**Hand-over note: motor for tightening spindles**

The customer builds multi-spindle tightening machines for assembly lines. They want a brushless servo motor with a resolver, one for each spindle, and about 1,000 a year. The spindles stand side by side, so the motor has to be slim.

**What it must do**
- 4.97 N m lasting at stall and 13 N m briefly for the final tightening.
- 4,200 rpm while the screw runs down, lightly loaded.
- Their drive works from a 320 V bus. It gives 8.7 A lasting and 23 A briefly (sine amplitude). It reads a resolver at 4 V, 5 kHz, and a thermistor chain, and it does the stopping.
- They judge tightness from the current, so the torque must be smooth at low speed.
- 150 N across the shaft, 10 mm from its end.

**Room**
- 85 mm across at most, over everything.
- 380 mm at most from mounting face to cable exit. The space behind is free for the cable's bend.
- 7 kg at most, as one fitter changes it overhead.

**What it mates with**
- Their spindle plate, thick aluminium: a 50.8 mm bore for a pilot up to 3 mm high, and four 10-32 UNF screws on a 66.7 mm circle.
- Their coupling: 12.7 mm bore, 1/8 inch key 20 mm long to ANSI B17.1. The shaft ends 30.5 mm in front of the mounting face.
- Their cables end in keyed size 23 circular plastic plugs. The motor needs the matching receptacle on at least 250 mm of free cable.

**Surroundings**
Air up to 40 °C, with oil mist and splashes on the housing. The shaft end sits in a closed, dry nose. Fitters must reach the resolver without disconnecting the cable.

**Price and our shop**
It is a premium product: torque in a narrow space sells it, though waste will be noticed. We are a small motor works. Our lathes take stock up to 80 mm, and winding is handwork by a small team.

**Design reasoning**

## What the spindle asks of the motor

Four cases size the motor:

- **Stall at 4.97 N m:** this is a heat problem.
- **Final tightening at 13 N m:** every joint from magnet to spindle plate must carry it.
- **Run-down at 4,200 rpm (440 rad/s):** this is a voltage problem.
- **150 N on the shaft:** with bearings 250 mm apart, the front one sees 150 × 283.5 / 250.5 = 170 N and the rear one 20 N.

## Long and thin, without gears

| Choice | Taken | Rejected, and why |
|---|---|---|
| Drive | Rotor shaft is the output | 3:1 gearing: the rotor would turn at 12,600 rpm, and gear friction would blur the current reading |
| Diameter | 76.2 mm | 66 mm: the bore shrinks to about 31 mm, the stack grows to 240 mm and the motor to 404 mm. 85 mm: our lathes stop at 80 mm stock |
| Through bolts | Inside, in notches of the stack | Outside: two 5.5 mm heads beside the barrel make 87 mm |
| Holding the stator | Barrel shrunk on | Pins through the barrel: each is one more hole to seal |

The stack is 178 mm long with a 36 mm bore. The shear in the air gap is 4.97 / (2π × 0.018² × 0.178) = 14 kPa lasting and 36 kPa at peak, which is usual for magnets of this grade.

## Torque and speed from 320 V

There are six poles and 18 slots. Each phase has three full-pitch coils of 25 turns of 0.9 mm wire. At 0.46 m a turn, 75 turns have 0.93 ohm. I estimate 0.58 N m/A and 0.68 V s/rad warm, still to be tested. That gives 8.7 × 0.58 = 5.0 N m and 23 × 0.58 = 13.3 N m, both with little to spare.

At 4,200 rpm the winding generates 0.68 × 440 = 299 V warm and about 308 V cold. Run-down fits under 320 V, but full torque at that speed does not. More turns would raise torque per ampere and lose the speed.

For smooth torque the magnets sit in seven rings, each turned 20/7 = 2.9° further than the last, which spreads them over one slot pitch.

The bolt notches lie behind teeth. About 3.5 mm of steel remains between a notch and the nearest slot corner. With 0.8 T over half a magnet's width of 13.8 mm, the yoke there works at about 1.6 T.

## Getting 160 W out

The copper loses 1.5 × 8.7² × 0.93 = 106 W cold and about 160 W hot. The outside, π × 0.076 × 0.328 = 0.078 m², sheds about 75 W at 80 K above the air (12 W/m²K). The rest must pass through the flange into the spindle plate. I expect the barrel near 120 °C, so insulation is class H and a 150 °C thermistor lies on each phase.

Aluminium grows away from steel at 0.00082 mm/K on this diameter. The shrink fit is 0.16 mm, or 0.11 mm at its loosest, and so lasts to about 153 °C. At 135 °C, 0.016 mm is left. That is 1.1 MPa of pressure and over 200 N m of grip at a friction of 0.15. To hold this fit the stack is ground outside after bonding.

## Carrying 13 N m to the spindle plate

Four M3 bolts at 1,400 N clamp flange, barrel and bell. At a friction of 0.2 and a radius of 37.4 mm the flange holds 5,600 × 0.2 × 0.0374 = 42 N m. The aluminium outgrows the steel bolts, so the clamp tightens when hot. A dowel at each end lines the bolt holes up with the notches.

At the keyway I count only a 10.9 mm core of the shaft: 16 × 13,000 / (π × 10.9³) = 51 MPa. The key bears on its keyway at about 83 MPa. C45 yields at about 305 MPa. Repeated tightening with the keyway's notch makes 3 × 51 / 2 = 77 MPa, against a torsional endurance near 140 MPa, so both hold.

## Bearings and resolver when the housing grows

The front 6202 is fixed in the flange. The rear 6201 floats on a wave washer giving 89 N. Over 250 mm and 100 K the housing outgrows the shaft by 0.3 mm, which costs the washer about 15 N. An O-ring keeps the floating outer ring from creeping.

A housed resolver would add a coupling and its own bearings. A frameless size 21 sits directly on the shaft. Its rotor starts 0.2 mm behind the middle of its stator, because the housing grows 0.33 mm past it. Three cleats let the stator be turned for alignment.

## Pieces at 1,000 motors a year

| Pieces | Material | Process and what it asks |
|---|---|---|
| Flange, bell, cap | Aluminium 6061-T6 | Turned from bar, then drilled; a casting tool would not spare the seats from turning |
| Both barrels | Aluminium 6061-T6 | Turned from 80 × 5 tube, painted outside |
| Laminations, 356 a motor | Electrical steel M400-50A | Progressive die, paid for by 356,000 sheets a year; 0.3 mm of grinding stock |
| Slot liners | Aramid paper | Cut and creased hot |
| Shaft with magnet core | Steel C45 | Turned, keyway milled, seats ground between centres |
| Balance rings | Brass C360 | Turned, shrunk on, drilled to balance |
| Bearing retainer | Structural steel S355 | Laser-cut, zinc plated |
| Resolver cleats | Stainless steel 303 | Turned |
| Lead guard | Phenolic laminate | Laser-cut, tumbled |
| Nameplate | PET | Die-cut |

Magnets, bearings, resolver, seals, gland, wire, bolts, connector and warning labels are bought. An aramid band 0.3 mm thick backs up the magnets' glue and leaves 0.5 mm of air.

## One cable, and a rear end that opens

Phase and thermistor leads pass through a sleeved slot in the bell and join the resolver leads. A laminate guard keeps them off the shaft's end. They run unbroken through an M20 gland to the receptacle. A loop of about 100 mm inside lets the cap be laid aside. Resin fills the bundle where gland and saddle grip it. O-rings seal the barrel joints, and sealing washers the cap screws. The dry nose needs no shaft seal beyond the bearing's own.

## Order of assembly

1. Bond and grind the stack, insert liners and coils, impregnate, and drop the stator into the barrel at 180 °C.
2. Build and balance the rotor, then press it into the flange's bearing.
3. Guide rotor and flange into the stator, seat the bell, and fit the four bolts.
4. Fit and align the resolver, then add guard, rear barrel and cap.
5. Fit the connector, test, and add key, nameplate and warning labels.

For service, three screws free the cap. The rear barrel then slides back onto the slack leads, as the cap cannot pass through it, and bares the resolver.

## Check against the brief

- **4.97 N m lasting:** to be tested on a plate like the customer's, as about half the heat leaves that way, beside hot neighbours and with the rotor held where one phase takes the full 8.7 A.
- **13 N m peak:** 13.3 N m estimated without saturation, but the teeth carry 0.8 × 6.28 / 2.8 = 1.8 T before any current, so a field calculation must show whether to widen them; shaft, key, shrink fit and bolted joint hold it by the sums above; to be tested.
- **4,200 rpm lightly loaded:** 308 V of 320 V by estimate, without magnet scatter or drive losses; to be tested, and the customer must be asked if the drive can weaken the field.
- **Smooth torque:** to be tested.
- **150 N on the shaft:** met; bending at the 12.7 mm step is 14 MPa, or 42 MPa at its sharp corner, where C45 endures about 200 MPa.
- **85 mm across:** met, under 77 mm over nameplate and warning labels.
- **380 mm long:** met, 342 mm to the gland's nose.
- **7 kg:** 6 to 6.3 kg estimated; to be weighed.
- **Drive, mounting, shaft and plug interfaces:** met with a 4 V 5 kHz resolver, 50.8 × 2.5 mm pilot, four 10-32 UNF holes on 66.7 mm, 12.7 mm shaft and 20 mm key; the plug's contact layout must be agreed.
- **250 mm of free cable:** met, about 285 mm.
- **Splashes and oil mist:** to be tested.
- **Resolver reached with the cable connected:** met, as the rear barrel need slide only 52 mm and the loop has about 100 mm, with cap and rear barrel hanging on the leads.
- **Price:** not costed.
- **1,000 a year:** not shown; winding 9,000 coils by hand must be timed.

Weak spots, of which the first and last stay open:
- The barrel is too hot to touch at full load. It carries a hot-surface warning that tells fitters to let it cool first. There are two such labels, on opposite sides, as a neighbouring motor could hide a single one. The customer has yet to say whether a guard is needed too.
- Neither a damaged cable nor the resolver can be unplugged inside the motor.
- Grinding the stack is an extra operation.
- With all scatter the resolver may sit about 0.4 mm off its middle, where such types usually allow 0.38 mm, so its signals are to be tested with the rotor set 0.4 mm off, forward and back. A shim chosen by measurement, at its hub or, if the rotor sits too far back, under its stator, must bring it within 0.38 mm; none is in the model yet.

design.py (build123d, millimetres) builds the pieces and their assembly, and ends with product, the parts list, where each made piece names the folder of its shop programs. Its other words: bodies: what moves as one, the first standing still; joins: how the copies of a body hold; joints: a tree, each at 0 in the pose drawn; flexible: thin and springy; cables: drawn only; order: each copy with the way it comes from, and how far; show: about six seconds of the product at work; stands: false if it is held, hung or bolted down; mounted: what a wall, door or bench holds; in_place: wound, tied or threaded where it sits; yearly: how many are made in a year; spec: the ratings, loads, sizes and flows of such a product; drives: what moves each axis; tolerances: datums, sizes and fits that matter, by piece. Part 1 of 2:

FILE: design.py
"""Round brushless servo motor with resolver: 6 poles, 18 slots, 4.97 N m at 8.7 A.

The motor's pieces are built about z, which runs from the mounting face to the rear.
"""
import functools
import math

from build123d import *


# ---------------------------------------------------------------- housing
BODY_D = 76.2
FLANGE_RIM = 9.5
BARREL_L = 234
RING_W = 3
COVER_L = 78.5
CAP_RIM = 3
RING_Z = FLANGE_RIM + BARREL_L
COVER_Z = RING_Z + RING_W
CAP_Z = COVER_Z + COVER_L
EDGE, SEAM = 0.3, 0.2
LEAD_IN = 0.5
REGISTER_D = 73  # bore at all four barrel ends
SPIGOT_D = REGISTER_D - 0.04
CAP_SPIGOT_L, CAP_WALL = 15, 10  # the skirt keeps the cap square when it is drawn off by the gland
BELL_SPIGOT_L = 8  # ends 4 behind the stack
O_RING_BORE, O_RING_CORD = 71, 1
O_GROOVE_D, O_GROOVE_W, O_GROOVE_AT = 71.5, 1.5, 3  # from the shoulder
O_RING_RAMP_L, O_RING_RAMP_H = 1.2, 0.4

# front flange: 2 inch pilot, 10-32 UNF holes on the NEMA 23 circle
PILOT_D, PILOT_H = 50.8, 2.5
RECESS_D, RECESS_Z = 40, 5
MOUNT_PCD, MOUNT_ANGLES = 66.7, (60, 150, 240, 330)
MOUNT_THREAD, MOUNT_PITCH, MOUNT_DRILL = 4.826, 0.794, 4.1
MOUNT_DEPTH, MOUNT_DRILL_DEPTH = 8, 10.5
FLANGE_L = 28
FRONT_REGISTER_L, REAR_REGISTER_L = FLANGE_L - FLANGE_RIM + 1, BELL_SPIGOT_L + LEAD_IN
LIP_D, FLANGE_POCKET_D = 31, 59
RETAINER_D, RETAINER_BORE, RETAINER_T = 54, 30.5, 3
RETAINER_SCREW_R, RETAINER_ANGLES = 22, (0, 120, 240)
RETAINER_NIP = 0.2  # the bearing stands this far out of its seat, so that the retainer clamps it

# screws: thread, pitch, tap drill, head, head height
M3 = (3, 0.5, 2.5, 5.5, 3)
M4 = (4, 0.7, 3.3, 7, 4)
TAP_DEPTH, TAP_DRILL_DEPTH = 8, 10
M3_HOLE, SCREW_L = 3.4, 10
TIE_R, TIE_ANGLES, TIE_L, TIE_THREAD_L = 33, (40, 140, 220, 320), 255, 12  # each behind a tooth
TIE_TAP_DEPTH, TIE_DRILL_DEPTH = 10, 12  # full thread runs past the tip of the longest bolt, stretched
DOWEL_D, DOWEL_L, DOWEL_ANGLE, DOWEL_SEAT = 3, 40, 280, 8  # on the bolts' circle: they clock flange and bell to the stack
DOWEL_HOLE, DOWEL_DRILL = DOWEL_D - 0.02, DOWEL_D - 0.2
PILLAR_R, PILLAR_ANGLES = 30.5, (0, 120, 250)  # uneven, so that guard and cap fit one way
PILLAR_AF, PILLAR_STUD, GUARD_PILLAR_L, CAP_PILLAR_L = 5.5, 6, 30, 12
CAP_POCKET_D, CAP_POCKET_DEPTH = 6.6, 2.5  # the pillars end 1 short of their floors
CAP_CBORE_D, CAP_CBORE_DEPTH = 8, 4
SEAL_WASHER = (3.6, 7.5, 1)  # under each cap screw
CAP_SEAT_Z = CAP_Z + CAP_RIM - CAP_CBORE_DEPTH

# ---------------------------------------------------------------- stator
# 75 turns of 0.9 wire a phase at 0.46 m a turn: 1.9 ohm between leads; with magnets of 1.05 T: 0.68 V s/rad and 0.58 N m/A.
# Its 160 W at rated torque leave through the barrel and, by the flange, into the machine.
STATOR_D, STATOR_BORE = 71, 36
# The shrink fit loses 0.00082 a degree: at its loosest, 0.11, it grips to 153 C, and the barrel is under 135 C when the thermistors trip.
STATOR_SHRINK = 0.16  # on the diameter
STATOR_STOCK = 0.3  # punched this much larger on the diameter, and ground off the bonded stack
STOP_D = 70  # shoulder in the barrel
SHEET, SHEETS = 0.5, 356  # stacked to length within 0.5 under the press, with a few sheets more or less
STACK_L = SHEET * SHEETS
SEAT_DEPTH = 190  # from the barrel's rear end
STACK_Z = RING_Z - SEAT_DEPTH
STACK_END = STACK_Z + STACK_L
SLOTS, POLES = 18, 6
SLOT_PITCH = 360 / SLOTS
SLOT_ANGLES = [SLOT_PITCH * (k + 0.5) for k in range(SLOTS)]
TOOTH_W, SLOT_TOP, SLOT_FLOOR, SLOT_MOUTH = 2.8, 19, 28.5, 1.8  # the floor leaves the yoke room to pass the notches
SLOT_FLOOR_R, SLOT_TOP_R = 1.5, 0.3
NOTCHES = {**{angle: M3_HOLE for angle in TIE_ANGLES}, DOWEL_ANGLE: DOWEL_D + 0.15}  # their widths
PAPER_T, PAPER_PLAY, PAPER_OUT = 0.25, 0.03, 3  # liner and wedge stand out of both ends of the stack
LINER_TOP, LINER_LAP, WEDGE_R = 19.3, 3.5, 0.3  # the wedge's legs lie this far inside the liner's
LINER_INSET, WEDGE_INSET, COIL_INSET = (PAPER_PLAY + k * (PAPER_T + PAPER_PLAY) for k in range(3))  # from the teeth
WEDGE_TOP, WEDGE_END = SLOT_TOP + PAPER_PLAY, LINER_TOP + LINER_LAP
COIL_SPAN = 360 / POLES
PHASES = {"U": (28.8, 10), "V": (24.9, 50), "W": (21, 90)}  # radius of its end turns, first slot
BUNDLE_T, BUNDLE_W, BUNDLE_R = 3.4, 11, 1.5  # 25 turns fill 60% of it inside their tape
GATHER_T, GATHER_W = 6, 6.2  # the bundle where it leaves the slot's shape
COIL_STRAIGHT, COIL_GATHER, COIL_SPREAD, COIL_ARCH = PAPER_OUT + 0.2, 2.5, 3, 7
BUNDLE_POINTS = 32
END_TURN_H = COIL_STRAIGHT + COIL_GATHER + COIL_SPREAD + COIL_ARCH + BUNDLE_W / 2
WRAP_BORE, WRAP_T, WRAP_L = 61.6, 0.3, 23  # between the end turns, which a die presses to this size, and the bolts
JUMPER_D = 1.4
THERMISTOR_L, THERMISTOR_W, THERMISTOR_T = 7, 3, 2.4

# ---------------------------------------------------------------- bearings (bore, outside, width, inner ring)
FRONT_BEARING = (15, 35, 11, 21.4)  # 6202
REAR_BEARING = (12, 32, 10, 18.4)  # 6201
BALL_D, SEAL_RIM = 6, 5.5
BEARING_GRIP = 0.009  # interference of each pressed ring: k5 on the shaft, J7 in the flange
FRONT_JOURNAL_D, REAR_JOURNAL_D = FRONT_BEARING[0] + BEARING_GRIP, REAR_BEARING[0] + BEARING_GRIP
FRONT_SEAT_D = FRONT_BEARING[1] - BEARING_GRIP
FRONT_BEARING_Z, REAR_BEARING_Z = 7, 258
FRONT_BEARING_END = FRONT_BEARING_Z + FRONT_BEARING[2]
REAR_BEARING_END = REAR_BEARING_Z + REAR_BEARING[2]
CREEP_RING_BORE, CREEP_RING_CORD, CREEP_GROOVE_D, CREEP_GROOVE_W = 31.5, 1.5, 34.4, 2  # keeps the floating ring from turning
CREEP_RING_Z = REAR_BEARING_Z + REAR_BEARING[2] / 2
WAVE_OD, WAVE_ID, WAVE_T, WAVE_GAP, WAVE_SQUEEZE = 31.5, 24.7, 0.4, 2, 0.2

# ---------------------------------------------------------------- rotor
OUTPUT_D, TIP_Z, STEP_Z = 12.7, -30.5, -1.5  # 1/2 inch shaft end
KEY_W, KEY_L, KEYWAY_DEPTH = 3.175, 20, 1.8  # 1/8 inch square key, ANSI B17.1
KEYWAY_W = KEY_W - 0.03  # P9
CENTRE_HOLE_D = 3
SHAFT_RING_GROOVE_D, SHAFT_RING_GROOVE_W, SHAFT_RING_T = 14.3, 1.1, 1  # DIN 471
SHAFT_RING = (SHAFT_RING_GROOVE_D, 18, SHAFT_RING_T, 3.4)
FRONT_NECK_D, REAR_NECK_D = 19, 16
CORE_D = 28  # the magnets' seat, ground with the journals
BALANCE_BORE, BALANCE_SHRINK = 20, 0.045  # twice the bands of H6 and h5 together
ROTOR_SEAT_D = BALANCE_BORE + BALANCE_SHRINK
BALANCE_W, BALANCE_RAMP_L = 6, 2  # a taper leads the front ring from the neck onto its seat
ROTOR_SEAT_Z, ROTOR_SEAT_END = STACK_Z - BALANCE_W, STACK_END + BALANCE_W
MAGNET_D, MAGNET_W, MAGNET_L, MAGNET_RINGS, GLUE = 34.4, 13.8, 25.3, 7, 0.05
BAND_T, BAND_LAP = 0.3, 2  # 0.5 of air over it, of which all fits and run-outs together take 0.25
NUT_THREAD, NUT_PITCH = 8, 1
SHAFT_NUT = (NUT_THREAD, 13, 4)  # thread, across flats, height
NUT_WASHER = (8.4, 16, 1.6)
THREAD_RELIEF_D, THREAD_RELIEF_W = 6.6, 2
SHAFT_END = 304.5

# ---------------------------------------------------------------- rear bell, resolver and cap
CUP_D = 69.6
BELL_FACE_Z = 276
BELL_HOLE_D = 24
REAR_POCKET_D = REAR_BEARING[1] + 0.01
REAR_POCKET_END = REAR_BEARING_END + WAVE_GAP
RESOLVER_D, RESOLVER_L, RESOLVER_BORE, RESOLVER_GAP_D = 52.4, 26, 10, 31  # size 21
RESOLVER_SEAT_D, RESOLVER_SEAT_DEPTH = RESOLVER_D + 0.02, 4
RESOLVER_Z = BELL_FACE_Z - RESOLVER_SEAT_DEPTH
RESOLVER_RIM, RESOLVER_GROOVE_D, RESOLVER_GROOVE_W = 5.6, 48, 2.6
RESOLVER_HUB_L, RESOLVER_HUB_D = 25, 16
RESOLVER_SET_BACK = 0.2  # its rotor sits behind the stator's middle when cold, as the housing grows more than the shaft
RESOLVER_HUB_Z = RESOLVER_Z + (RESOLVER_L - RESOLVER_HUB_L) / 2 + RESOLVER_SET_BACK
RESOLVER_HUB_END = RESOLVER_HUB_Z + RESOLVER_HUB_L
RESOLVER_ROTOR_STEPS = ((30.4, 1, 9), (27, 11, 24), (30.4, 14, 21))  # transformer, coils, laminations: diameter, from, to
RESOLVER_SEAT_SHAFT_D = RESOLVER_BORE - 0.01
RESOLVER_TAILS = [(20.5, 52 + 5 * k) for k in range(4)] + [(24.5, 56 + 5 * k) for k in range(3)]  # where its leads leave it
THREAD_Z = RESOLVER_HUB_END - 1
CLEAT_R, CLEAT_ANGLES = 30, (60, 180, 300)
CLEAT_D, CLEAT_FOOT_D, CLEAT_LIP, CLEAT_HOLE = 11, 7, 2.2, 3.2
CLEAT_NIP = 0.25  # the foot is this much short, so that the lip bears first
CLEAT_FOOT_H = RESOLVER_RIM - RESOLVER_SEAT_DEPTH - CLEAT_NIP
EARTH_SCREW_L = 8
LEAD_SLOT_R, LEAD_SLOT_W, LEAD_SLOT_FROM, LEAD_SLOT_TO = 30.5, 6.5, 79, 105
SLEEVING_T, SLEEVING_OUT = 0.4, 0.5  # lines the slot
EARTH_R, EARTH_ANGLE, EARTH_DEPTH, EARTH_DRILL_DEPTH = 31.5, 18, 9, 11.5
LUG_D, LUG_T, LUG_REACH, LUG_BARREL_D, LUG_BARREL_H = 8, 0.8, 6.2, 3.4, 9
GUARD_D, GUARD_T = 70, 1.5  # between the leads and the shaft's end
GUARD_Z = BELL_FACE_Z + GUARD_PILLAR_L
WINDOW_R, WINDOW_FROM, WINDOW_TO, WINDOW_CORNER, DRIVER_NOTCH_W = 19, 12, 112, 3, 7
LOOP_BEND, LOOP_HEADING = 9, 110  # the service loop leaves the gland, turned this far from its outward side
LOOP_R, LOOP_END, LOOP_CURL_R, LOOP_CURL = 22.6, 320, 18, 130  # it curls out to a circle, and is tied down at its end
STRAP_W, STRAP_T, STRAP_HOLE, STRAP_HEAD = 2.5, 1, 3.2, 4.4
GLAND_R, GLAND_ANGLE = 16, 60
GLAND_THREAD, GLAND_PITCH, GLAND_THREAD_L = 20, 1.5, 6
GLAND_AF, GLAND_HEX_H, GLAND_NOSE_D, GLAND_H = 22, 4, 15, 14  # all but the nose

# ---------------------------------------------------------------- nameplate
PLATE_L, PLATE_W, PLATE_T, PLATE_CORNER = 63.5, 70, 0.2, 3
PLATE_Z, PLATE_ANGLE = 93, 70
WARNING_L, WARNING_W, WARNING_Z, WARNING_ANGLES = 25, 50, 150, (PLATE_ANGLE, PLATE_ANGLE + 180)  # one stays in sight beside a neighbouring motor

# ---------------------------------------------------------------- cable and size 23 circular plastic connector (z from the flange's face to the cable)
CABLE_D, CABLE_LOBE, CABLE_TWISTS = 11.8, 0.35, 3
CABLE_BORE = 8.5  # the twisted leads in their binder
POTTING_L = 16  # in the gland and under the saddle
CABLE_STEPS, CABLE_PLAIN = 60, 6  # stations along it, and how many of them at each end are untwisted
POWER_LEAD_D, SIGNAL_LEAD_D, POWER_LAY_R, SIGNAL_LAY_R = 2.2, 1.3, 1.65, 3.5
PLUG_FLANGE, PLUG_FLANGE_T, PLUG_HOLE_PITCH, PLUG_HOLE_D = 44.45, 4, 36.5, 3.8
PLUG_THREAD_D, PLUG_NOSE_L, PLUG_MOUTH_D, PLUG_PITCH = 34.9, 13.7, 29.6, 2.8
PLUG_CORNER, PLUG_THREAD_DEPTH, PLUG_KEY_ANGLES = 2.5, 1.1, (20, 90, 160)
PLUG_FLOOR_Z, PLUG_REAR_Z = 4, 17
ACCESSORY_PITCH = 1.411  # 1-3/8-18 UNEF
BLADE_R, BLADE_W, BLADE_T, BLADE_BODY_T, CONTACT_TIP_Z = 10, 5.4, 1.2, 3.4, -9
CAVITY_MOUTH, CAVITY_EASE = 2, 0.5
CONTACT_Z, CONTACT_END_Z = PLUG_FLOOR_Z + CAVITY_MOUTH, PLUG_REAR_Z - 4  # sunk in their cavities: 7 or more of creepage from phase to signal
PIN_D, PIN_BODY_D = 1.6, 2.8
PIN_PLACES = [(r, 45 + 90 * k) for r in (3.4, 12.6, 7.8) for k in range(4)]
PINS_USED = 9  # of the four cavities nearest the blades only one is filled, by the earthed screen
SHELL_D, SHELL_BEAD_D, SHELL_BEAD_Z, SHELL_BEAD_W = 37.6, 40.6, 19.3, 2
SHELL_CONE_Z, SHELL_CONE_D, SHELL_NECK_Z, SHELL_NECK_D = 30.5, 36, 45, 25
SHELL_RING_Z, SHELL_END_Z, SHELL_RING_D, SHELL_WALL = 53.3, 58.3, 26.4, 2.4
SHELL_RIBS, SHELL_RIB_D = 8, 2.6
SADDLE_Z, SADDLE_W, SADDLE_SPAN, SADDLE_T, SADDLE_GAP, EAR_H = 49.2, 7.2, 26.6, 2.6, 0.8, 7
SADDLE_POCKET_L, SADDLE_POCKET_W, SADDLE_POCKET_DEPTH = 13, 4, 0.8
SADDLE_SCREW_D, SADDLE_SCREW_L, SADDLE_PILOT_D = 3.5, 13, 2.6
SADDLE_HEAD_D, SADDLE_HEAD_H, SADDLE_TIP_L = 6.6, 2.9, 2.8
CABLE_GRIP_D = CABLE_D - 0.6  # in the gland and under the saddle
SLEEVE_START_Z, SLEEVE_END_Z = -GLAND_THREAD_L - 1, SHELL_NECK_Z - 2

MOTOR_ROLL, ROTOR_TURN = 75, -10
AXIS_H = BODY_D / 2
MOTOR = Location(Plane((0, 0, AXIS_H), x_dir=(0, 1, 0), z_dir=(1, 0, 0))) * Rot(0, 0, MOTOR_ROLL)
ROTOR = MOTOR * Rot(0, 0, ROTOR_TURN)
PLUG = Pos(145.7, -105.7, 23.4) * Rot(0, 0, -20) * Rot(0, -16, 0) * Rot(6, 0, 0) * Location(Plane.YZ)
CABLE_WAY = [(362, -17, 48), (375, -29, 46), (382, -44, 45), (381, -61, 44), (370, -82, 44), (353, -102, 44), (336, -115, 44), (315, -125, 44), (290, -131, 44), (266, -134, 44), (240, -134, 44), (221, -132, 43)]


# ================================================================ helpers
def polar(r, angle, z=0):
    return Vector(r * math.cos(math.radians(angle)), r * math.sin(math.radians(angle)), z)


def at(r, angle, z=0):
    """A place on a pitch circle, with x pointing outward."""
    return Rot(0, 0, angle) * Pos(r, 0, z)


def disc(d, z0, z1, mode=Mode.ADD):
    with Locations((0, 0, (z0 + z1) / 2)):
        Cylinder(d / 2, abs(z1 - z0), mode=mode)


def bore(d, z0, z1):
    disc(d, z0, z1, Mode.SUBTRACT)


def groove(root_d, outer_d, z0, z1):
    with BuildSketch(Plane.XZ) as section:
        with Locations((root_d / 2, z0)):
            Rectangle((outer_d - root_d) / 2 + 0.1, z1 - z0, align=Align.MIN)
    revolve(section.sketch, Axis.Z, mode=Mode.SUBTRACT)


def rims(builder, *circles):
    """The circular edges about z, each given by its diameter and height."""
    return [e for e in builder.edges().filter_by(GeomType.CIRCLE) for d, z in circles
            if abs(2 * e.radius - d) < 1e-3 and (e.arc_center - Vector(0, 0, z)).length < 1e-3]


def blind_hole(r, angle, z, way, d, drill, depth, drill_depth):
    """Starts at z and runs that way along it: chamfered, tapped or reamed to depth, and drilled on beyond."""
    point = drill / 2 / math.tan(math.radians(59))
    with BuildSketch(Plane(polar(r, angle, z), x_dir=(1, 0, 0), z_dir=(0, -way, 0))) as section:
        Polygon((0, 0), (d / 2 + EDGE, 0), (d / 2, EDGE), (d / 2, depth), (drill / 2, depth),
                (drill / 2, drill_depth), (0, drill_depth + point), align=None)
    revolve(section.sketch, Axis(polar(r, angle), (0, 0, 1)), mode=Mode.SUBTRACT)


def tapped(r, angles, z, way, thread, drill, depth=TAP_DEPTH, drill_depth=TAP_DRILL_DEPTH):
    for angle in angles:
        blind_hole(r, angle, z, way, thread, drill, depth, drill_depth)


def o_ring_groove(shoulder, way):
    groove(O_GROOVE_D, SPIGOT_D, *sorted((shoulder + way * O_GROOVE_AT, shoulder + way * (O_GROOVE_AT + O_GROOVE_W))))


def o_ring_ramp(z, way):
    """The cone that leads an O-ring into a barrel's end."""
    r = REGISTER_D / 2
    with BuildSketch(Plane.XZ) as section:
        Polygon((r, z), (r + O_RING_RAMP_H, z), (r, z + way * O_RING_RAMP_L), align=None)
    revolve(section.sketch, Axis.Z, mode=Mode.SUBTRACT)


# ================================================================ housing
def make_front_flange():
    hub = FRONT_BEARING_END - RETAINER_NIP
    with BuildPart() as flange:
        disc(BODY_D, 0, FLANGE_RIM)
        disc(PILOT_D, -PILOT_H, 0)
        disc(SPIGOT_D, FLANGE_RIM, FLANGE_L)
        o_ring_groove(FLANGE_RIM, 1)
        bore(RECESS_D, -PILOT_H, RECESS_Z)
        bore(LIP_D, RECESS_Z, FRONT_BEARING_Z)
        bore(FRONT_SEAT_D, FRONT_BEARING_Z, hub)
        bore(FLANGE_POCKET_D, hub, FLANGE_L)
        chamfer(rims(flange, (BODY_D, 0), (PILOT_D, -PILOT_H), (RECESS_D, -PILOT_H), (SPIGOT_D, FLANGE_L), (FRONT_SEAT_D, hub)), LEAD_IN)
        tapped(MOUNT_PCD / 2, MOUNT_ANGLES, 0, 1, MOUNT_THREAD, MOUNT_DRILL, MOUNT_DEPTH, MOUNT_DRILL_DEPTH)
        tapped(TIE_R, TIE_ANGLES, FLANGE_L, -1, M3[0], M3[2], TIE_TAP_DEPTH, TIE_DRILL_DEPTH)
        tapped(RETAINER_SCREW_R, RETAINER_ANGLES, hub, -1, M3[0], M3[2])
        blind_hole(TIE_R, DOWEL_ANGLE, FLANGE_L, -1, DOWEL_HOLE, DOWEL_DRILL, DOWEL_SEAT, TAP_DRILL_DEPTH)
    return flange.part


def make_bearing_retainer():
    with BuildPart() as retainer:
        with BuildSketch():
            Circle(RETAINER_D / 2)
            Circle(RETAINER_BORE / 2, mode=Mode.SUBTRACT)
            with Locations(*(polar(RETAINER_SCREW_R, a) for a in RETAINER_ANGLES)):
                Circle(M3_HOLE / 2, mode=Mode.SUBTRACT)
        extrude(amount=RETAINER_T)
    return retainer.part


def make_main_barrel():
    with BuildPart() as barrel:
        disc(BODY_D, 0, BARREL_L)
        bore(STOP_D, 0, BARREL_L)
        bore(STATOR_D, BARREL_L - SEAT_DEPTH, BARREL_L)
        bore(REGISTER_D, 0, FRONT_REGISTER_L)
        bore(REGISTER_D, BARREL_L - REAR_REGISTER_L, BARREL_L)
        chamfer(rims(barrel, (STATOR_D, BARREL_L - REAR_REGISTER_L)), LEAD_IN)
        chamfer(rims(barrel, (BODY_D, 0), (BODY_D, BARREL_L)), SEAM)
        o_ring_ramp(0, 1)
        o_ring_ramp(BARREL_L, -1)
    return barrel.part


def make_rear_barrel():
    with BuildPart() as barrel:
        disc(BODY_D, 0, COVER_L)
        bore(REGISTER_D, 0, COVER_L)
        chamfer(rims(barrel, (BODY_D, 0), (BODY_D, COVER_L)), SEAM)
        o_ring_ramp(0, 1)
        o_ring_ramp(COVER_L, -1)
    return barrel.part


def lead_slot(width):
    with BuildSketch() as outline:
        SlotArc(CenterArc((0, 0), LEAD_SLOT_R, LEAD_SLOT_FROM, LEAD_SLOT_TO - LEAD_SLOT_FROM, mode=Mode.PRIVATE), width)
    return outline.sketch


def make_rear_bell():
    """z = 0 is the front face of the bright ring."""
    floor, pocket, seat, face = (z - RING_Z for z in (REAR_BEARING_Z, REAR_POCKET_END, RESOLVER_Z, BELL_FACE_Z))
    slot = lead_slot(LEAD_SLOT_W)
    with BuildPart() as bell:
        disc(SPIGOT_D, -BELL_SPIGOT_L, face)
        disc(BODY_D, 0, RING_W)
        o_ring_groove(0, -1)
        o_ring_groove(RING_W, 1)
        bore(CUP_D, -BELL_SPIGOT_L, floor)
        bore(REAR_POCKET_D, floor, pocket)
        bore(CREEP_GROOVE_D, CREEP_RING_Z - RING_Z - CREEP_GROOVE_W / 2, CREEP_RING_Z - RING_Z + CREEP_GROOVE_W / 2)
        bore(BELL_HOLE_D, pocket, seat)
        bore(RESOLVER_SEAT_D, seat, face)
        chamfer(rims(bell, (SPIGOT_D, -BELL_SPIGOT_L), (SPIGOT_D, face), (REAR_POCKET_D, floor), (RESOLVER_SEAT_D, face)), LEAD_IN)
        with BuildSketch(Plane.XY.offset(face)):
            with Locations(*(polar(TIE_R, a) for a in TIE_ANGLES)):
                Circle(M3_HOLE / 2)
            with Locations(polar(TIE_R, DOWEL_ANGLE)):
                Circle(DOWEL_HOLE / 2)
            add(slot)
        extrude(amount=floor - face, mode=Mode.SUBTRACT)
        tapped(CLEAT_R, CLEAT_ANGLES, face, -1, M3[0], M3[2])
        tapped(PILLAR_R, PILLAR_ANGLES, face, -1, M3[0], M3[2])
        tapped(EARTH_R, [EARTH_ANGLE], face, -1, M4[0], M4[2], EARTH_DEPTH, EARTH_DRILL_DEPTH)
    return bell.part


def make_rear_cap():
    """z = 0 is the shoulder that the rear barrel bears on."""
    floor = CAP_RIM - CAP_WALL
    with BuildPart() as cap:
        disc(BODY_D, 0, CAP_RIM)
        disc(SPIGOT_D, -CAP_SPIGOT_L, 0)
        bore(CUP_D, -CAP_SPIGOT_L, floor)
        o_ring_groove(0, -1)
        chamfer(rims(cap, (BODY_D, CAP_RIM), (SPIGOT_D, -CAP_SPIGOT_L)), LEAD_IN)
        with Locations(*(polar(PILLAR_R, a, CAP_RIM) for a in PILLAR_ANGLES)):
            CounterBoreHole(M3_HOLE / 2, CAP_CBORE_D / 2, CAP_CBORE_DEPTH)
        with Locations(*(at(PILLAR_R, a, floor) * Rot(180, 0, 0) for a in PILLAR_ANGLES)):
            CounterSinkHole(CAP_POCKET_D / 2, CAP_POCKET_D / 2 + EDGE, CAP_POCKET_DEPTH, 90)
        with Locations(polar(GLAND_R, GLAND_ANGLE, CAP_RIM)):
            Hole(GLAND_THREAD / 2)
    return cap.part


STRAP_SPAN = CABLE_BORE + STRAP_T
STRAP_HOLES = [polar(LOOP_R + side * STRAP_SPAN / 2, LOOP_END) for side in (-1, 1)]


def guard_outline():
    """A disc with a window for the leads, and notches through which a driver reaches the cleats."""
    with BuildSketch() as window:
        Polygon((0, 0), *(polar(GUARD_D, a) for a in (WINDOW_FROM, (WINDOW_FROM + WINDOW_TO) / 2, WINDOW_TO)), align=None)
        Circle(WINDOW_R, mode=Mode.SUBTRACT)
        fillet(window.vertices().sort_by_distance((0, 0, 0))[:2], WINDOW_CORNER)
    with BuildSketch() as outline:
        Circle(GUARD_D / 2)
        add(window.sketch, mode=Mode.SUBTRACT)
        with Locations(*(at(CLEAT_R + DRIVER_NOTCH_W / 2, a) for a in CLEAT_ANGLES)):
            SlotCenterToCenter(DRIVER_NOTCH_W, DRIVER_NOTCH_W, mode=Mode.SUBTRACT)
        fillet(outline.vertices().filter_by(lambda v: abs(Vector(v).length - GUARD_D / 2) < 1e-3 and abs(v.Y) > 1e-3), 1)
    return outline.sketch


def make_lead_guard():
    outline = guard_outline()
    with BuildPart() as guard:
        with BuildSketch():
            add(outline)
            with Locations(*(polar(PILLAR_R, a) for a in PILLAR_ANGLES)):
                Circle(M3_HOLE / 2, mode=Mode.SUBTRACT)
            with Locations(*STRAP_HOLES):
                Circle(STRAP_HOLE / 2, mode=Mode.SUBTRACT)
        extrude(amount=GUARD_T)
    return guard.part


def make_resolver_cleat():
    with BuildPart() as cleat:
        disc(CLEAT_FOOT_D, 0, CLEAT_FOOT_H)
        disc(CLEAT_D, CLEAT_FOOT_H, CLEAT_FOOT_H + CLEAT_LIP)
        bore(CLEAT_HOLE, 0, CLEAT_FOOT_H + CLEAT_LIP)
        chamfer(rims(cleat, (CLEAT_FOOT_D, 0)), EDGE)
    return cleat.part


def make_nameplate(length=PLATE_L, width=PLATE_W):
    """Lies on the barrel, centred on +x; the heat warnings have the same form."""
    sweep_angle = math.degrees(width / (AXIS_H + PLATE_T / 2))
    with BuildPart() as plate:
        with BuildSketch(Plane.XZ.rotated((0, 0, -sweep_angle / 2))):
            with Locations((AXIS_H + PLATE_T / 2, 0)):
                Rectangle(PLATE_T, length)
        revolve(axis=Axis.Z, revolution_arc=sweep_angle)
        fillet([e for e in plate.edges() if abs(e.length - PLATE_T) < 1e-3], PLATE_CORNER)
    return plate.part


# ================================================================ stator
def slot_half_width(x, inset=0):
    """Half the width of a slot between two parallel-sided teeth, at x from the axis."""
    half = math.radians(SLOT_PITCH / 2)
    return x * math.tan(half) - (TOOTH_W / 2 + inset) / math.cos(half)


def rounded_trapezoid(x0, x1, half0, half1, r0, r1):
    with BuildSketch() as outline:
        Polygon((x0, -half0), (x1, -half1), (x1, half1), (x0, half0), align=None)
        for end, radius in ((-1, r1), (0, r0)):
            if radius:
                fillet(outline.vertices().group_by(Axis.X)[end], radius)
    return outline.sketch


def slot_outline(top, floor, inset, top_r, floor_r):
    return rounded_trapezoid(top, floor, slot_half_width(top, inset), slot_half_width(floor, inset), top_r, floor_r)


def make_lamination():
    slot = slot_outline(SLOT_TOP, SLOT_FLOOR, 0, SLOT_TOP_R, SLOT_FLOOR_R)
    with BuildPart() as lamination:
        with BuildSketch():
            Circle((STATOR_D + STATOR_SHRINK) / 2)
            Circle(STATOR_BORE / 2, mode=Mode.SUBTRACT)
            with PolarLocations(0, SLOTS, SLOT_ANGLES[0]):
                add(slot, mode=Mode.SUBTRACT)
            with PolarLocations(SLOT_TOP - 0.5, SLOTS, SLOT_ANGLES[0]):
                Rectangle(2, SLOT_MOUTH, mode=Mode.SUBTRACT)
            for angle, width in NOTCHES.items():
                with Locations(at(TIE_R + width / 2, angle)):
                    SlotCenterToCenter(width, width, mode=Mode.SUBTRACT)
        extrude(amount=SHEET)
    return lamination.part


def make_slot_liner():
    """Lies in the slot on +x, with its legs up under the tooth tips; z = 0 is the front of the stack."""
    outside, inside = (slot_outline(top, SLOT_FLOOR - inset, inset, 0, SLOT_FLOOR_R - inset) for top, inset in ((LINER_TOP, LINER_INSET), (SLOT_TOP, LINER_INSET + PAPER_T)))
    with BuildPart() as liner:
        with BuildSketch(Plane.XY.offset(-PAPER_OUT)):
            add(outside)
            add(inside, mode=Mode.SUBTRACT)
        extrude(amount=STACK_L + 2 * PAPER_OUT)
    return liner.part


def make_slot_wedge():
    """A U that shuts the slot's mouth, with its legs inside the liner; it lies as the liner does."""
    outside = slot_outline(WEDGE_TOP, WEDGE_END, WEDGE_INSET, WEDGE_R + PAPER_T, 0)
    inside = slot_outline(WEDGE_TOP + PAPER_T, SLOT_FLOOR, WEDGE_INSET + PAPER_T, WEDGE_R, 0)
    with BuildPart() as wedge:
        with BuildSketch(Plane.XY.offset(-PAPER_OUT)):
            add(outside)
            add(inside, mode=Mode.SUBTRACT)
        extrude(amount=STACK_L + 2 * PAPER_OUT)
    return wedge.part


def wire_bundle(outline):
    """The same outline as one smooth curve, which starts on its outer side."""
    rim = outline.wire()
    start = rim.param_at_point((outline.bounding_box().max.X, 0, 0))
    points = [rim @ ((start + k / BUNDLE_POINTS) % 1) for k in range(BUNDLE_POINTS)]
    return Face(Wire(Edge.make_spline(points, periodic=True, parameters=list(range(BUNDLE_POINTS + 1)))))


def make_winding(layer_r):
    """One phase: three coils in series, the first in the slot on +x. Its end turns lie at layer_r."""
    side = wire_bundle(slot_outline(WEDGE_TOP + PAPER_T + PAPER_PLAY, SLOT_FLOOR - WEDGE_INSET, COIL_INSET, 1.2, 1.2))
    gathered, bundle = (wire_bundle(rounded_trapezoid(-t / 2, t / 2, w / 2, w / 2, BUNDLE_R, BUNDLE_R)) for t, w in ((GATHER_T, GATHER_W), (BUNDLE_T, BUNDLE_W)))
    gather_r = layer_r + (PHASES["V"][0] - layer_r) * (GATHER_T - BUNDLE_T) / 2 / (PHASES["U"][0] - PHASES["V"][0])
    leg_end, span = STACK_L + COIL_STRAIGHT, layer_r * math.radians(COIL_SPAN)
    foot = leg_end + COIL_GATHER + COIL_SPREAD
    rise = [(COIL_ARCH * (1 - math.cos(math.radians(a))), COIL_ARCH * math.sin(math.radians(a)), a) for a in range(0, 90, 15)]
    crown = span - 2 * COIL_ARCH
    steps = round(crown / 2)
    way = [*rise, *((COIL_ARCH + crown * k / steps, COIL_ARCH, 90) for k in range(steps + 1)), *((span - s, h, 180 - a) for s, h, a in reversed(rise))]
    arch = [at(layer_r, COIL_SPAN * s / span, foot + h) * Rot(-a, 0, 0) * bundle for s, h, a in way]
    with BuildPart() as coil:
        for angle, section, turn in ((0, arch[0], 0), (COIL_SPAN, arch[-1], 180)):
            leg = at(0, angle, leg_end) * Rot(turn, 0, 0) * side
            extrude(leg, leg_end - STACK_L / 2, dir=(0, 0, -1))
            loft([leg, at(gather_r, angle, leg_end + COIL_GATHER) * Rot(turn, 0, 0) * gathered, section], ruled=True)
        loft(arch)
        mirror(about=Plane.XY.offset(STACK_L / 2))
    with BuildPart() as winding:
        with PolarLocations(0, POLES // 2):
            add(coil.part)
        for k in range(POLES // 2 - 1):  # the wire runs on from coil to coil
            with BuildSketch(Plane.XZ.rotated((0, 0, (2 * k + 1) * COIL_SPAN))):
                with Locations((layer_r, foot + JUMPER_D)):
                    Circle(JUMPER_D / 2)
            revolve(axis=Axis.Z, revolution_arc=COIL_SPAN)
    return winding.part


def make_end_turn_wrap():
    with BuildPart() as wrap:
        disc(WRAP_BORE + 2 * WRAP_T, 0, WRAP_L)
        bore(WRAP_BORE, 0, WRAP_L)
    return wrap.part


def make_thermistor():
    with BuildPart() as bead:
        Box(THERMISTOR_W, THERMISTOR_L, THERMISTOR_T, align=(Align.CENTER, Align.CENTER, Align.MIN))
        fillet(bead.edges().filter_by(Axis.Y), 0.6)
    return bead.part


# ================================================================ rotor
def make_shaft():
    """z = 0 lies in the mounting face; the keyway is on +x."""
    with BuildPart() as shaft:
        disc(OUTPUT_D, TIP_Z, STEP_Z)
        disc(FRONT_JOURNAL_D, STEP_Z, FRONT_BEARING_END)
        disc(FRONT_NECK_D, FRONT_BEARING_END, ROTOR_SEAT_Z)
        with Locations((0, 0, ROTOR_SEAT_Z - BALANCE_RAMP_L / 2)):
            Cone(FRONT_NECK_D / 2, ROTOR_SEAT_D / 2, BALANCE_RAMP_L)
        disc(ROTOR_SEAT_D, ROTOR_SEAT_Z, ROTOR_SEAT_END)
        disc(CORE_D, STACK_Z, STACK_END)
        disc(REAR_NECK_D, ROTOR_SEAT_END, REAR_BEARING_Z)
        disc(REAR_JOURNAL_D, REAR_BEARING_Z, RESOLVER_HUB_Z)
        disc(RESOLVER_SEAT_SHAFT_D, RESOLVER_HUB_Z, THREAD_Z)
        disc(NUT_THREAD, THREAD_Z, SHAFT_END)
        groove(THREAD_RELIEF_D, NUT_THREAD, THREAD_Z, THREAD_Z + THREAD_RELIEF_W)
        groove(SHAFT_RING_GROOVE_D, FRONT_JOURNAL_D, FRONT_BEARING_Z - SHAFT_RING_GROOVE_W, FRONT_BEARING_Z)
        chamfer(rims(shaft, (OUTPUT_D, TIP_Z), (FRONT_JOURNAL_D, STEP_Z), (ROTOR_SEAT_D, ROTOR_SEAT_END), (NUT_THREAD, SHAFT_END)), LEAD_IN)
        chamfer(rims(shaft, (REAR_JOURNAL_D, RESOLVER_HUB_Z), (RESOLVER_SEAT_SHAFT_D, THREAD_Z)), EDGE)
        centre_depth = CENTRE_HOLE_D / 2 / math.tan(math.radians(30))
        with Locations(Pos(0, 0, TIP_Z), Pos(0, 0, SHAFT_END) * Rot(180, 0, 0)):
            Cone(CENTRE_HOLE_D / 2, 0, centre_depth, align=(Align.CENTER, Align.CENTER, Align.MIN), mode=Mode.SUBTRACT)
        with BuildSketch(Plane((OUTPUT_D / 2 - KEYWAY_DEPTH, 0, TIP_Z), x_dir=(0, 0, 1), z_dir=(1, 0, 0))):
            SlotOverall(2 * KEY_L, KEYWAY_W)
        extrude(amount=KEY_W, mode=Mode.SUBTRACT)
    return shaft.part


def make_key():
    with BuildPart() as key:
        with BuildSketch(Plane((0, 0, 0), x_dir=(0, 0, 1), z_dir=(1, 0, 0))):
            SlotOverall(2 * KEY_L, KEY_W)
            split(bisect_by=Plane.YZ)
        extrude(amount=KEY_W)
        chamfer(key.faces().sort_by(Axis.X)[-1].edges(), 0.2)
    return key.part


def make_balance_ring():
    with BuildPart() as ring:
        disc(MAGNET_D, 0, BALANCE_W)
        bore(BALANCE_BORE, 0, BALANCE_W)
        chamfer(ring.edges().filter_by(GeomType.CIRCLE), LEAD_IN)
    return ring.part


def make_magnet():
    with BuildPart() as magnet:
        with BuildSketch():
            Circle(MAGNET_D / 2)
            Circle(CORE_D / 2 + GLUE, mode=Mode.SUBTRACT)
            Rectangle(MAGNET_D, MAGNET_W, align=(Align.MIN, Align.CENTER), mode=Mode.INTERSECT)
        extrude(amount=MAGNET_L / 2, both=True)
    return magnet.part


def make_magnet_band():
    with BuildPart() as band:
        disc(MAGNET_D + 2 * BAND_T, -BAND_LAP, STACK_L + BAND_LAP)
        bore(MAGNET_D + GLUE, -BAND_LAP, STACK_L + BAND_LAP)
    return band.part


# ================================================================ standard parts
def make_bearing_inner(bore_d, outside, width, ring_d):
    with BuildPart() as ring:
        disc(ring_d, 0, width)
        bore(bore_d, 0, width)
        chamfer(rims(ring, (bore_d, 0), (bore_d, width)), LEAD_IN)
        with Locations((0, 0, width / 2)):
            Torus((bore_d + outside) / 4, BALL_D / 2 + 0.02, mode=Mode.SUBTRACT)
    return ring.part


def make_bearing_outer(bore_d, outside, width, ring_d):
    """With the balls and both seals."""
    with BuildPart() as ring:
        disc(outside, 0, width)
        bore(ring_d + 0.2, 0, width)
        bore(outside - SEAL_RIM, 0, EDGE)
        bore(outside - SEAL_RIM, width - EDGE, width)
        chamfer(rims(ring, (outside, 0), (outside, width)), LEAD_IN)
        with Locations((0, 0, width / 2)):
            Torus((bore_d + outside) / 4, BALL_D / 2)
    return ring.part


def make_retaining_ring(groove_d, back_d, thickness, lug_d):
    """An eccentric ring with two plier lugs at its gap; back_d is its free edge."""
    lug_r = groove_d / 2 + lug_d / 2 + 0.1
    lug_angle = math.degrees((lug_d / 2 + 0.7) / lug_r)
    with BuildPart() as ring:
        with BuildSketch():
            with Locations((-0.4, 0)):
                Circle(back_d / 2)
            Circle(groove_d / 2, mode=Mode.SUBTRACT)
            with Locations(polar(lug_r, lug_angle), polar(lug_r, -lug_angle)):
                Circle(lug_d / 2)
                Circle(lug_d / 4, mode=Mode.SUBTRACT)
            Rectangle(groove_d, 1.6, align=(Align.MIN, Align.CENTER), mode=Mode.SUBTRACT)
        extrude(amount=thickness)
    return ring.part


def make_wave_washer():
    rise = (WAVE_GAP + WAVE_SQUEEZE - WAVE_T) / 2
    inner, outer = (Edge.make_spline([polar(d / 2, a, rise * (1 + math.cos(math.radians(3 * a)))) for a in range(0, 360, 10)], periodic=True) for d in (WAVE_ID, WAVE_OD))
    with BuildPart() as washer:
        add(Solid.extrude(Face.make_surface_from_curves(inner, outer), (0, 0, WAVE_T)))
    return washer.part


def make_o_ring(bore_d, cord):
    with BuildPart() as ring:
        Torus((bore_d + cord) / 2, cord / 2)
    return ring.part


def make_socket_screw(size, length):
    d, pitch, _, head_d, head_h = size
    with BuildPart() as screw:
        disc(head_d, 0, head_h)
        disc(d, -length, 0)
        chamfer(rims(screw, (head_d, head_h), (d, -length)), pitch / 2)
        with BuildSketch(Plane.XY.offset(head_h)):
            RegularPolygon((d + 2) / 4, 6, major_radius=False)
        extrude(amount=-0.55 * head_h, mode=Mode.SUBTRACT)
    return screw.part


def make_dowel():
    with BuildPart() as pin:
        disc(DOWEL_D, 0, DOWEL_L)
        chamfer(pin.edges().filter_by(GeomType.CIRCLE), EDGE)
    return pin.part


def make_pillar(length):
    """Stands on z = 0, with its stud below and a tapped hole in its top."""
    with BuildPart() as pillar:
        with BuildSketch():
            RegularPolygon(PILLAR_AF / 2, 6, major_radius=False, rotation=30)
        extrude(amount=length)
        disc(M3[0], -PILLAR_STUD, 0)
        chamfer(rims(pillar, (M3[0], -PILLAR_STUD)), EDGE)
        tapped(0, [0], length, -1, M3[0], M3[2])
    return pillar.part


def make_cable_tie():
    """Round the leads and through the guard, whose underside is z = 0."""
    top = GUARD_T + CABLE_BORE + 0.2
    with BuildPart() as tie:
        with BuildSketch(Plane.XZ):
            for grow, mode in ((STRAP_T, Mode.ADD), (0, Mode.SUBTRACT)):
                with Locations((0, top - CABLE_BORE / 2)):
                    Circle(CABLE_BORE / 2 + grow, mode=mode)
                with Locations((0, -grow)):
                    Rectangle(CABLE_BORE + 2 * grow, top - CABLE_BORE / 2 + grow, align=(Align.CENTER, Align.MIN), mode=mode)
        extrude(amount=STRAP_W / 2, both=True)
        with Locations((-CABLE_BORE / 2, 0, GUARD_T + 0.1)):
            Box(STRAP_HEAD - 1, STRAP_HEAD, STRAP_HEAD, align=(Align.MAX, Align.CENTER, Align.MIN))
    return tie.part


def make_nut(thread, flats, height):
    with BuildPart() as nut:
        with BuildSketch():
            RegularPolygon(flats / 2, 6, major_radius=False, rotation=30)
            Circle(thread / 2, mode=Mode.SUBTRACT)
        extrude(amount=height)
    return nut.part


def make_washer(bore_d, outside, thickness):
    with BuildPart() as washer:
        disc(outside, 0, thickness)
        bore(bore_d, 0, thickness)
    return washer.part


def make_resolver_stator():
    with BuildPart() as stator:
        disc(RESOLVER_D, 0, RESOLVER_L)
        bore(RESOLVER_GAP_D, 0, RESOLVER_L)
        groove(RESOLVER_GROOVE_D, RESOLVER_D, RESOLVER_RIM, RESOLVER_RIM + RESOLVER_GROOVE_W)
        chamfer(rims(stator, (RESOLVER_D, 0), (RESOLVER_D, RESOLVER_L)), LEAD_IN)
    return stator.part


def make_resolver_rotor():
    """The rotary transformer in front, the wound rotor behind it."""
    with BuildPart() as rotor:
        disc(RESOLVER_HUB_D, 0, RESOLVER_HUB_L)
        for step in RESOLVER_ROTOR_STEPS:
            disc(*step)
        bore(RESOLVER_BORE, 0, RESOLVER_HUB_L)
    return rotor.part


def make_earth_lug():
    """A ring terminal with its barrel bent up."""
    with BuildPart() as lug:
        with BuildSketch():
            Circle(LUG_D / 2)
            Rectangle(LUG_BARREL_D - 0.4, LUG_REACH, align=(Align.CENTER, Align.MIN))
            Circle(M4[0] / 2 + 0.15, mode=Mode.SUBTRACT)
        extrude(amount=LUG_T)
        with Locations((0, LUG_REACH)):
            disc(LUG_BARREL_D, 0, LUG_BARREL_H)
    return lug.part


def make_lead_sleeving():
    """Round sleeving, pressed to the shape of the slot in the bell."""
    outside, inside = lead_slot(LEAD_SLOT_W - GLUE), lead_slot(LEAD_SLOT_W - GLUE - 2 * SLEEVING_T)
    with BuildPart() as sleeving:
        with BuildSketch(Plane.XY.offset(-SLEEVING_OUT)):
            add(outside)
            add(inside, mode=Mode.SUBTRACT)
        extrude(amount=BELL_FACE_Z - REAR_BEARING_Z + 2 * SLEEVING_OUT)
    return sleeving.part


def make_cable_gland():
    with BuildPart() as gland:
        with BuildSketch():
            RegularPolygon(GLAND_AF / 2, 6, major_radius=False, rotation=30)
        extrude(amount=GLAND_HEX_H)
        disc(GLAND_THREAD, -GLAND_THREAD_L, 0)
        with Locations((0, 0, GLAND_HEX_H)):
            Cone(GLAND_THREAD / 2, GLAND_NOSE_D / 2, GLAND_H - GLAND_HEX_H, align=(Align.CENTER, Align.CENTER, Align.MIN))
        bore(CABLE_GRIP_D, -GLAND_THREAD_L, GLAND_H)
        chamfer(rims(gland, (GLAND_THREAD, -GLAND_THREAD_L), (GLAND_NOSE_D, GLAND_H)), LEAD_IN)
    return gland.part


# ================================================================ cable and connector
GLAND = MOTOR * at(GLAND_R, GLAND_ANGLE, CAP_Z + CAP_RIM)


def place(location, x=0, y=0, z=0):
    return (location * Pos(x, y, z)).position


def heading(location, x=0, y=0, z=1):
    return place(location, x, y, z) - location.position


@functools.cache
def cable_stations():
    """Level planes along the cable, from inside the gland to inside the backshell, as the gland sees them."""
    start, end = [place(GLAND, z=z) for z in (SLEEVE_START_Z, GLAND_H)], [place(PLUG, z=z) for z in (SHELL_END_Z + 2, SLEEVE_END_Z)]
    free = Edge.make_spline([start[1], *CABLE_WAY, end[0]], tangents=[heading(GLAND), -heading(PLUG)], scale=False)
    way = Wire([Edge.make_line(*start), free, Edge.make_line(*end)])
    return [GLAND.inverse() * Location(Plane(way @ t, x_dir=Vector(0, 0, 1).cross(way % t), z_dir=way % t))
            for t in (k / CABLE_STEPS for k in range(CABLE_STEPS + 1))]


def lay(k):
    """How far the leads have twisted at station k; they lie straight in the gland and in the backshell."""
    return 360 * CABLE_TWISTS * min(max((k - CABLE_PLAIN) / (CABLE_STEPS - 2 * CABLE_PLAIN), 0), 1)


def make_cable_sleeve():
    """Shrunk on the twisted bundle, and pressed round in the gland and under the saddle."""
    skins, bores = [], []
    for k, station in enumerate(cable_stations()):
        lobe = CABLE_LOBE * min(max((min(k, CABLE_STEPS - k) - CABLE_PLAIN) / CABLE_PLAIN, 0), 1)
        skin = [polar(CABLE_D / 2 + lobe * math.cos(math.radians(3 * (a - lay(k)))), a) for a in range(0, 360, 20)]
        skins.append(station * Face(Wire(Edge.make_spline(skin, periodic=True))))
        bores.append(station * Face(Wire.make_circle(CABLE_BORE / 2)))
    with BuildPart() as sleeve:
        loft(skins)
        loft(bores, mode=Mode.SUBTRACT)
    return sleeve.part

def make_cable_potting():
    """Resin that is run in between the leads, so that the clamp grips a solid core and the sleeve is shut."""
    with BuildPart() as potting:
        with BuildSketch():
            Circle(CABLE_BORE / 2 - 0.02)
            for _, angle, contact in LEADS.values():
                d, r = gauge(contact)
                with Locations(polar(r, angle)):
                    Circle(d / 2, mode=Mode.SUBTRACT)
        extrude(amount=POTTING_L)
    return potting.part


def make_receptacle():
    with BuildPart() as receptacle:
        disc(PLUG_THREAD_D, -PLUG_NOSE_L, 0)
        chamfer(rims(receptacle, (PLUG_THREAD_D, -PLUG_NOSE_L)), 0.8)
        r = PLUG_THREAD_D / 2
        with BuildSketch(Plane.XZ, mode=Mode.PRIVATE) as flank:
            Polygon((r + 0.2, -0.8), (r + 0.2, 0.8), (r - PLUG_THREAD_DEPTH, 0.3), (r - PLUG_THREAD_DEPTH, -0.3), align=None)
        turn = sweep(flank.sketch, Helix(PLUG_PITCH, PLUG_PITCH, r, mode=Mode.PRIVATE), is_frenet=True, mode=Mode.PRIVATE)
        for k in range(5):
            add(Pos(0, 0, -1.2 - (k + 1) * PLUG_PITCH) * turn, mode=Mode.SUBTRACT)
        with BuildSketch():
            RectangleRounded(PLUG_FLANGE, PLUG_FLANGE, PLUG_CORNER)
            with GridLocations(PLUG_HOLE_PITCH, PLUG_HOLE_PITCH, 2, 2):
                Circle(PLUG_HOLE_D / 2, mode=Mode.SUBTRACT)
        extrude(amount=PLUG_FLANGE_T)
        disc(PLUG_THREAD_D, PLUG_FLANGE_T, PLUG_REAR_Z)
        with BuildSketch(Plane.XY.offset(-PLUG_NOSE_L)):
            Circle(PLUG_MOUTH_D / 2)
            with Locations(*(at(PLUG_MOUTH_D / 2, a) for a in PLUG_KEY_ANGLES)):  # keyways
                Rectangle(1.6, 2.4)
        extrude(amount=PLUG_NOSE_L + PLUG_FLOOR_Z, mode=Mode.SUBTRACT)
        for ease, z0, z1 in ((CAVITY_EASE, PLUG_FLOOR_Z, CONTACT_Z), (0, CONTACT_Z, PLUG_REAR_Z)):
            with BuildSketch(Plane.XY.offset(z0)):
                with PolarLocations(BLADE_R, 4):
                    Rectangle(BLADE_BODY_T, BLADE_W + 2 * ease)
                with Locations(*(polar(*p) for p in PIN_PLACES)):
                    Circle(PIN_BODY_D / 2)
            extrude(amount=z1 - z0, mode=Mode.SUBTRACT)
    return receptacle.part


def make_power_contact():
    with BuildPart() as contact:
        with BuildSketch(Plane.XY.offset(CONTACT_Z)):
            Rectangle(BLADE_T, BLADE_W)
        extrude(amount=CONTACT_TIP_Z - CONTACT_Z)
        chamfer(contact.faces().sort_by(Axis.Z)[0].edges(), 0.4)
        with BuildSketch(Plane.XY.offset(CONTACT_Z)):
            Rectangle(BLADE_BODY_T, BLADE_W)
        extrude(amount=CONTACT_END_Z - CONTACT_Z)
    return contact.part


def make_signal_contact():
    with BuildPart() as contact:
        disc(PIN_D, CONTACT_TIP_Z + 2, CONTACT_Z)
        disc(PIN_BODY_D, CONTACT_Z, CONTACT_END_Z)
        chamfer(rims(contact, (PIN_D, CONTACT_TIP_Z + 2)), LEAD_IN)
    return contact.part


def make_backshell():
    r, cone, neck, ring = SHELL_D / 2, SHELL_CONE_D / 2, SHELL_NECK_D / 2, SHELL_RING_D / 2
    bead_end = SHELL_BEAD_Z + SHELL_BEAD_W
    with BuildPart() as shell:
        with BuildSketch(Plane.XZ):
            Polygon((0, PLUG_FLANGE_T), (r, PLUG_FLANGE_T), (r, SHELL_CONE_Z), (cone, SHELL_CONE_Z), (neck, SHELL_NECK_Z),
                    (neck, SHELL_RING_Z), (0, SHELL_RING_Z), align=None)
        revolve(axis=Axis.Z)
        disc(SHELL_BEAD_D, SHELL_BEAD_Z, bead_end)
        disc(SHELL_RING_D, SHELL_RING_Z, SHELL_END_Z)
        fillet(rims(shell, (SHELL_BEAD_D, SHELL_BEAD_Z), (SHELL_RING_D, SHELL_END_Z)), 0.5)
        with BuildPart(mode=Mode.PRIVATE) as rib:
            disc(SHELL_RIB_D, bead_end - 1, SHELL_CONE_Z - 0.1)
            fillet(rib.edges().sort_by(Axis.Z)[-1], 0.9)
        with PolarLocations(r, SHELL_RIBS):
            add(rib.part)
        with BuildSketch(Plane.XZ):  # gussets from the ribs to the ears
            Polygon((-r - 0.8, SHELL_CONE_Z - 1), (r + 0.8, SHELL_CONE_Z - 1), (neck + 1.6, SHELL_NECK_Z + 1), (-neck - 1.6, SHELL_NECK_Z + 1), align=None)
        extrude(amount=0.8, both=True)
        with Locations((0, 0, SHELL_NECK_Z)):  # window for the saddle
            Box(SHELL_D, SHELL_D, SHELL_RING_Z - SHELL_NECK_Z, align=(Align.CENTER, Align.MIN, Align.MIN), mode=Mode.SUBTRACT)
        with BuildSketch(Plane.XZ):  # ears
            with Locations((0, SADDLE_Z)):
                RectangleRounded(SADDLE_SPAN + SADDLE_W, SADDLE_W, 2)
            with Locations((-SADDLE_SPAN / 2, SADDLE_Z), (SADDLE_SPAN / 2, SADDLE_Z)):
                Circle(SADDLE_PILOT_D / 2, mode=Mode.SUBTRACT)
        extrude(amount=EAR_H)
        with BuildSketch(Plane.XZ):
            with Locations((-SADDLE_SPAN / 2, SADDLE_Z), (SADDLE_SPAN / 2, SADDLE_Z)):
                Circle(SADDLE_PILOT_D / 2)
        extrude(amount=SHELL_D, mode=Mode.SUBTRACT)
        with BuildSketch(Plane.XZ):
            Polygon((0, PLUG_FLANGE_T), (PLUG_THREAD_D / 2, PLUG_FLANGE_T), (PLUG_THREAD_D / 2, PLUG_REAR_Z + 1), (cone - SHELL_WALL, PLUG_REAR_Z + 1),
                    (cone - SHELL_WALL, SHELL_CONE_Z), (neck - SHELL_WALL, SHELL_NECK_Z), (0, SHELL_NECK_Z), align=None)
        revolve(axis=Axis.Z, mode=Mode.SUBTRACT)
        bore(CABLE_GRIP_D, SHELL_NECK_Z, SHELL_RING_Z)
        bore(SHELL_RING_D - 2 * SHELL_WALL, SHELL_RING_Z, SHELL_END_Z)
    return shell.part


def make_saddle():
    """z = 0 is its middle; it presses on the cable from +y."""
    with BuildPart() as saddle:
        with BuildSketch(Plane.XZ.offset(-SADDLE_GAP)):
            RectangleRounded(SADDLE_SPAN + SADDLE_W, SADDLE_W, 2)
            with GridLocations(SADDLE_SPAN, 0, 2, 1):
                Circle(SADDLE_SCREW_D / 2 + 0.15, mode=Mode.SUBTRACT)
        extrude(amount=-SADDLE_T)
        with BuildSketch():
            with Locations((0, SADDLE_GAP)):
                RectangleRounded(CABLE_D + 2 * SADDLE_T + 1, CABLE_D + 2 * SADDLE_T - 2 * SADDLE_GAP, 3)
            split(bisect_by=Plane.XZ.offset(-SADDLE_GAP), keep=Keep.BOTTOM)
        extrude(amount=SADDLE_W / 2, both=True)
        bore(CABLE_GRIP_D, -SADDLE_W, SADDLE_W)
        with BuildSketch(Plane.XZ.offset(-CABLE_D / 2 - SADDLE_T)):  # its back is cored out
            RectangleRounded(SADDLE_POCKET_L, SADDLE_POCKET_W, 1)
        extrude(amount=SADDLE_POCKET_DEPTH, mode=Mode.SUBTRACT)
    return saddle.part


def make_saddle_screw():
    with BuildPart() as screw:
        disc(SADDLE_HEAD_D, 0, SADDLE_HEAD_H)
        fillet(rims(screw, (SADDLE_HEAD_D, SADDLE_HEAD_H)), 1.3)
        disc(SADDLE_SCREW_D, SADDLE_TIP_L - SADDLE_SCREW_L, 0)
        with Locations((0, 0, SADDLE_TIP_L / 2 - SADDLE_SCREW_L)):
            Cone(0.35, SADDLE_SCREW_D / 2, SADDLE_TIP_L)
        with BuildSketch(Plane.XY.offset(SADDLE_HEAD_H)):
            Rectangle(3.6, 0.8)
            Rectangle(0.8, 3.6)
        extrude(amount=-1.6, mode=Mode.SUBTRACT)
    return screw.part


# ================================================================ wiring
ARCH_TOP = STACK_END + END_TURN_H
EARTH = at(EARTH_R, EARTH_ANGLE, BELL_FACE_Z)
BLADES = [at(BLADE_R, 90 * k) for k in range(4)]
PINS = [at(*p) for p in PIN_PLACES[:PINS_USED]]
CROWNS = {name: (r, first + COIL_SPAN / 2) for name, (r, first) in PHASES.items()}
THERMISTORS = [at(r, angle + 2 * COIL_SPAN, ARCH_TOP) for r, angle in CROWNS.values()]  # on the second coil of each phase
LEADS = {  # colour, place round the sleeve's bore, contact
    "phase U": ("red", 180, BLADES[3]),
    "phase V": ("white", 0, BLADES[1]),
    "phase W": ("black", 270, BLADES[2]),
    "earth": ("green", 90, BLADES[0]),
    "excitation +": ("orange", 40, PINS[5]),
    "excitation -": ("grey", 0, PINS[1]),
    "cosine +": ("red", 320, PINS[6]),
    "cosine -": ("black", 280, PINS[2]),
    "sine +": ("yellow", 80, PINS[0]),
    "sine -": ("blue", 120, PINS[4]),
    "screen": ("brown", 160, PINS[8]),
    "thermistor 1": ("white", 200, PINS[3]),
    "thermistor 2": ("white", 240, PINS[7]),
}


def gauge(contact):
    """A lead's diameter, and the radius at which it lies in the bundle."""
    return (POWER_LEAD_D, POWER_LAY_R) if contact in BLADES else (SIGNAL_LEAD_D, SIGNAL_LAY_R)


def on_frame(point, way=None):
    return ["frame", [round(v, 2) for v in point], *([[round(v, 3) for v in way.normalized()]] if way else [])]


def in_motor(r, angle, z, outward=0, round_=0, rearward=0):
    spot = MOTOR * at(r, angle, z)
    return on_frame(spot.position, heading(spot, outward, round_, rearward) if outward or round_ or rearward else None)


def swung(station, centre, axis, angle):
    return Pos(centre) * Location((0, 0, 0), axis, angle) * Pos(-centre) * station


@functools.cache
def loop_stations():
    """Planes along the service loop, from the cable tie to the sleeve: 105 of slack, so that the cap can be laid aside."""
    mouth, back = GLAND * cable_stations()[0], heading(GLAND * Rot(0, 0, LOOP_HEADING), 1, 0, 0)
    stations = [swung(mouth, mouth.position + back * LOOP_BEND, back.cross(heading(MOTOR)), angle) for angle in (45, 90)]
    for radius, angle in ((LOOP_CURL_R, LOOP_CURL), (LOOP_R, LOOP_END + 90 - GLAND_ANGLE - LOOP_HEADING - LOOP_CURL)):
        last = stations[-1]
        centre = last.position + heading(last).cross(heading(MOTOR)) * radius
        stations += [swung(last, centre, heading(MOTOR), angle * k / 4) for k in range(1, 5)]
    return stations[::-1]
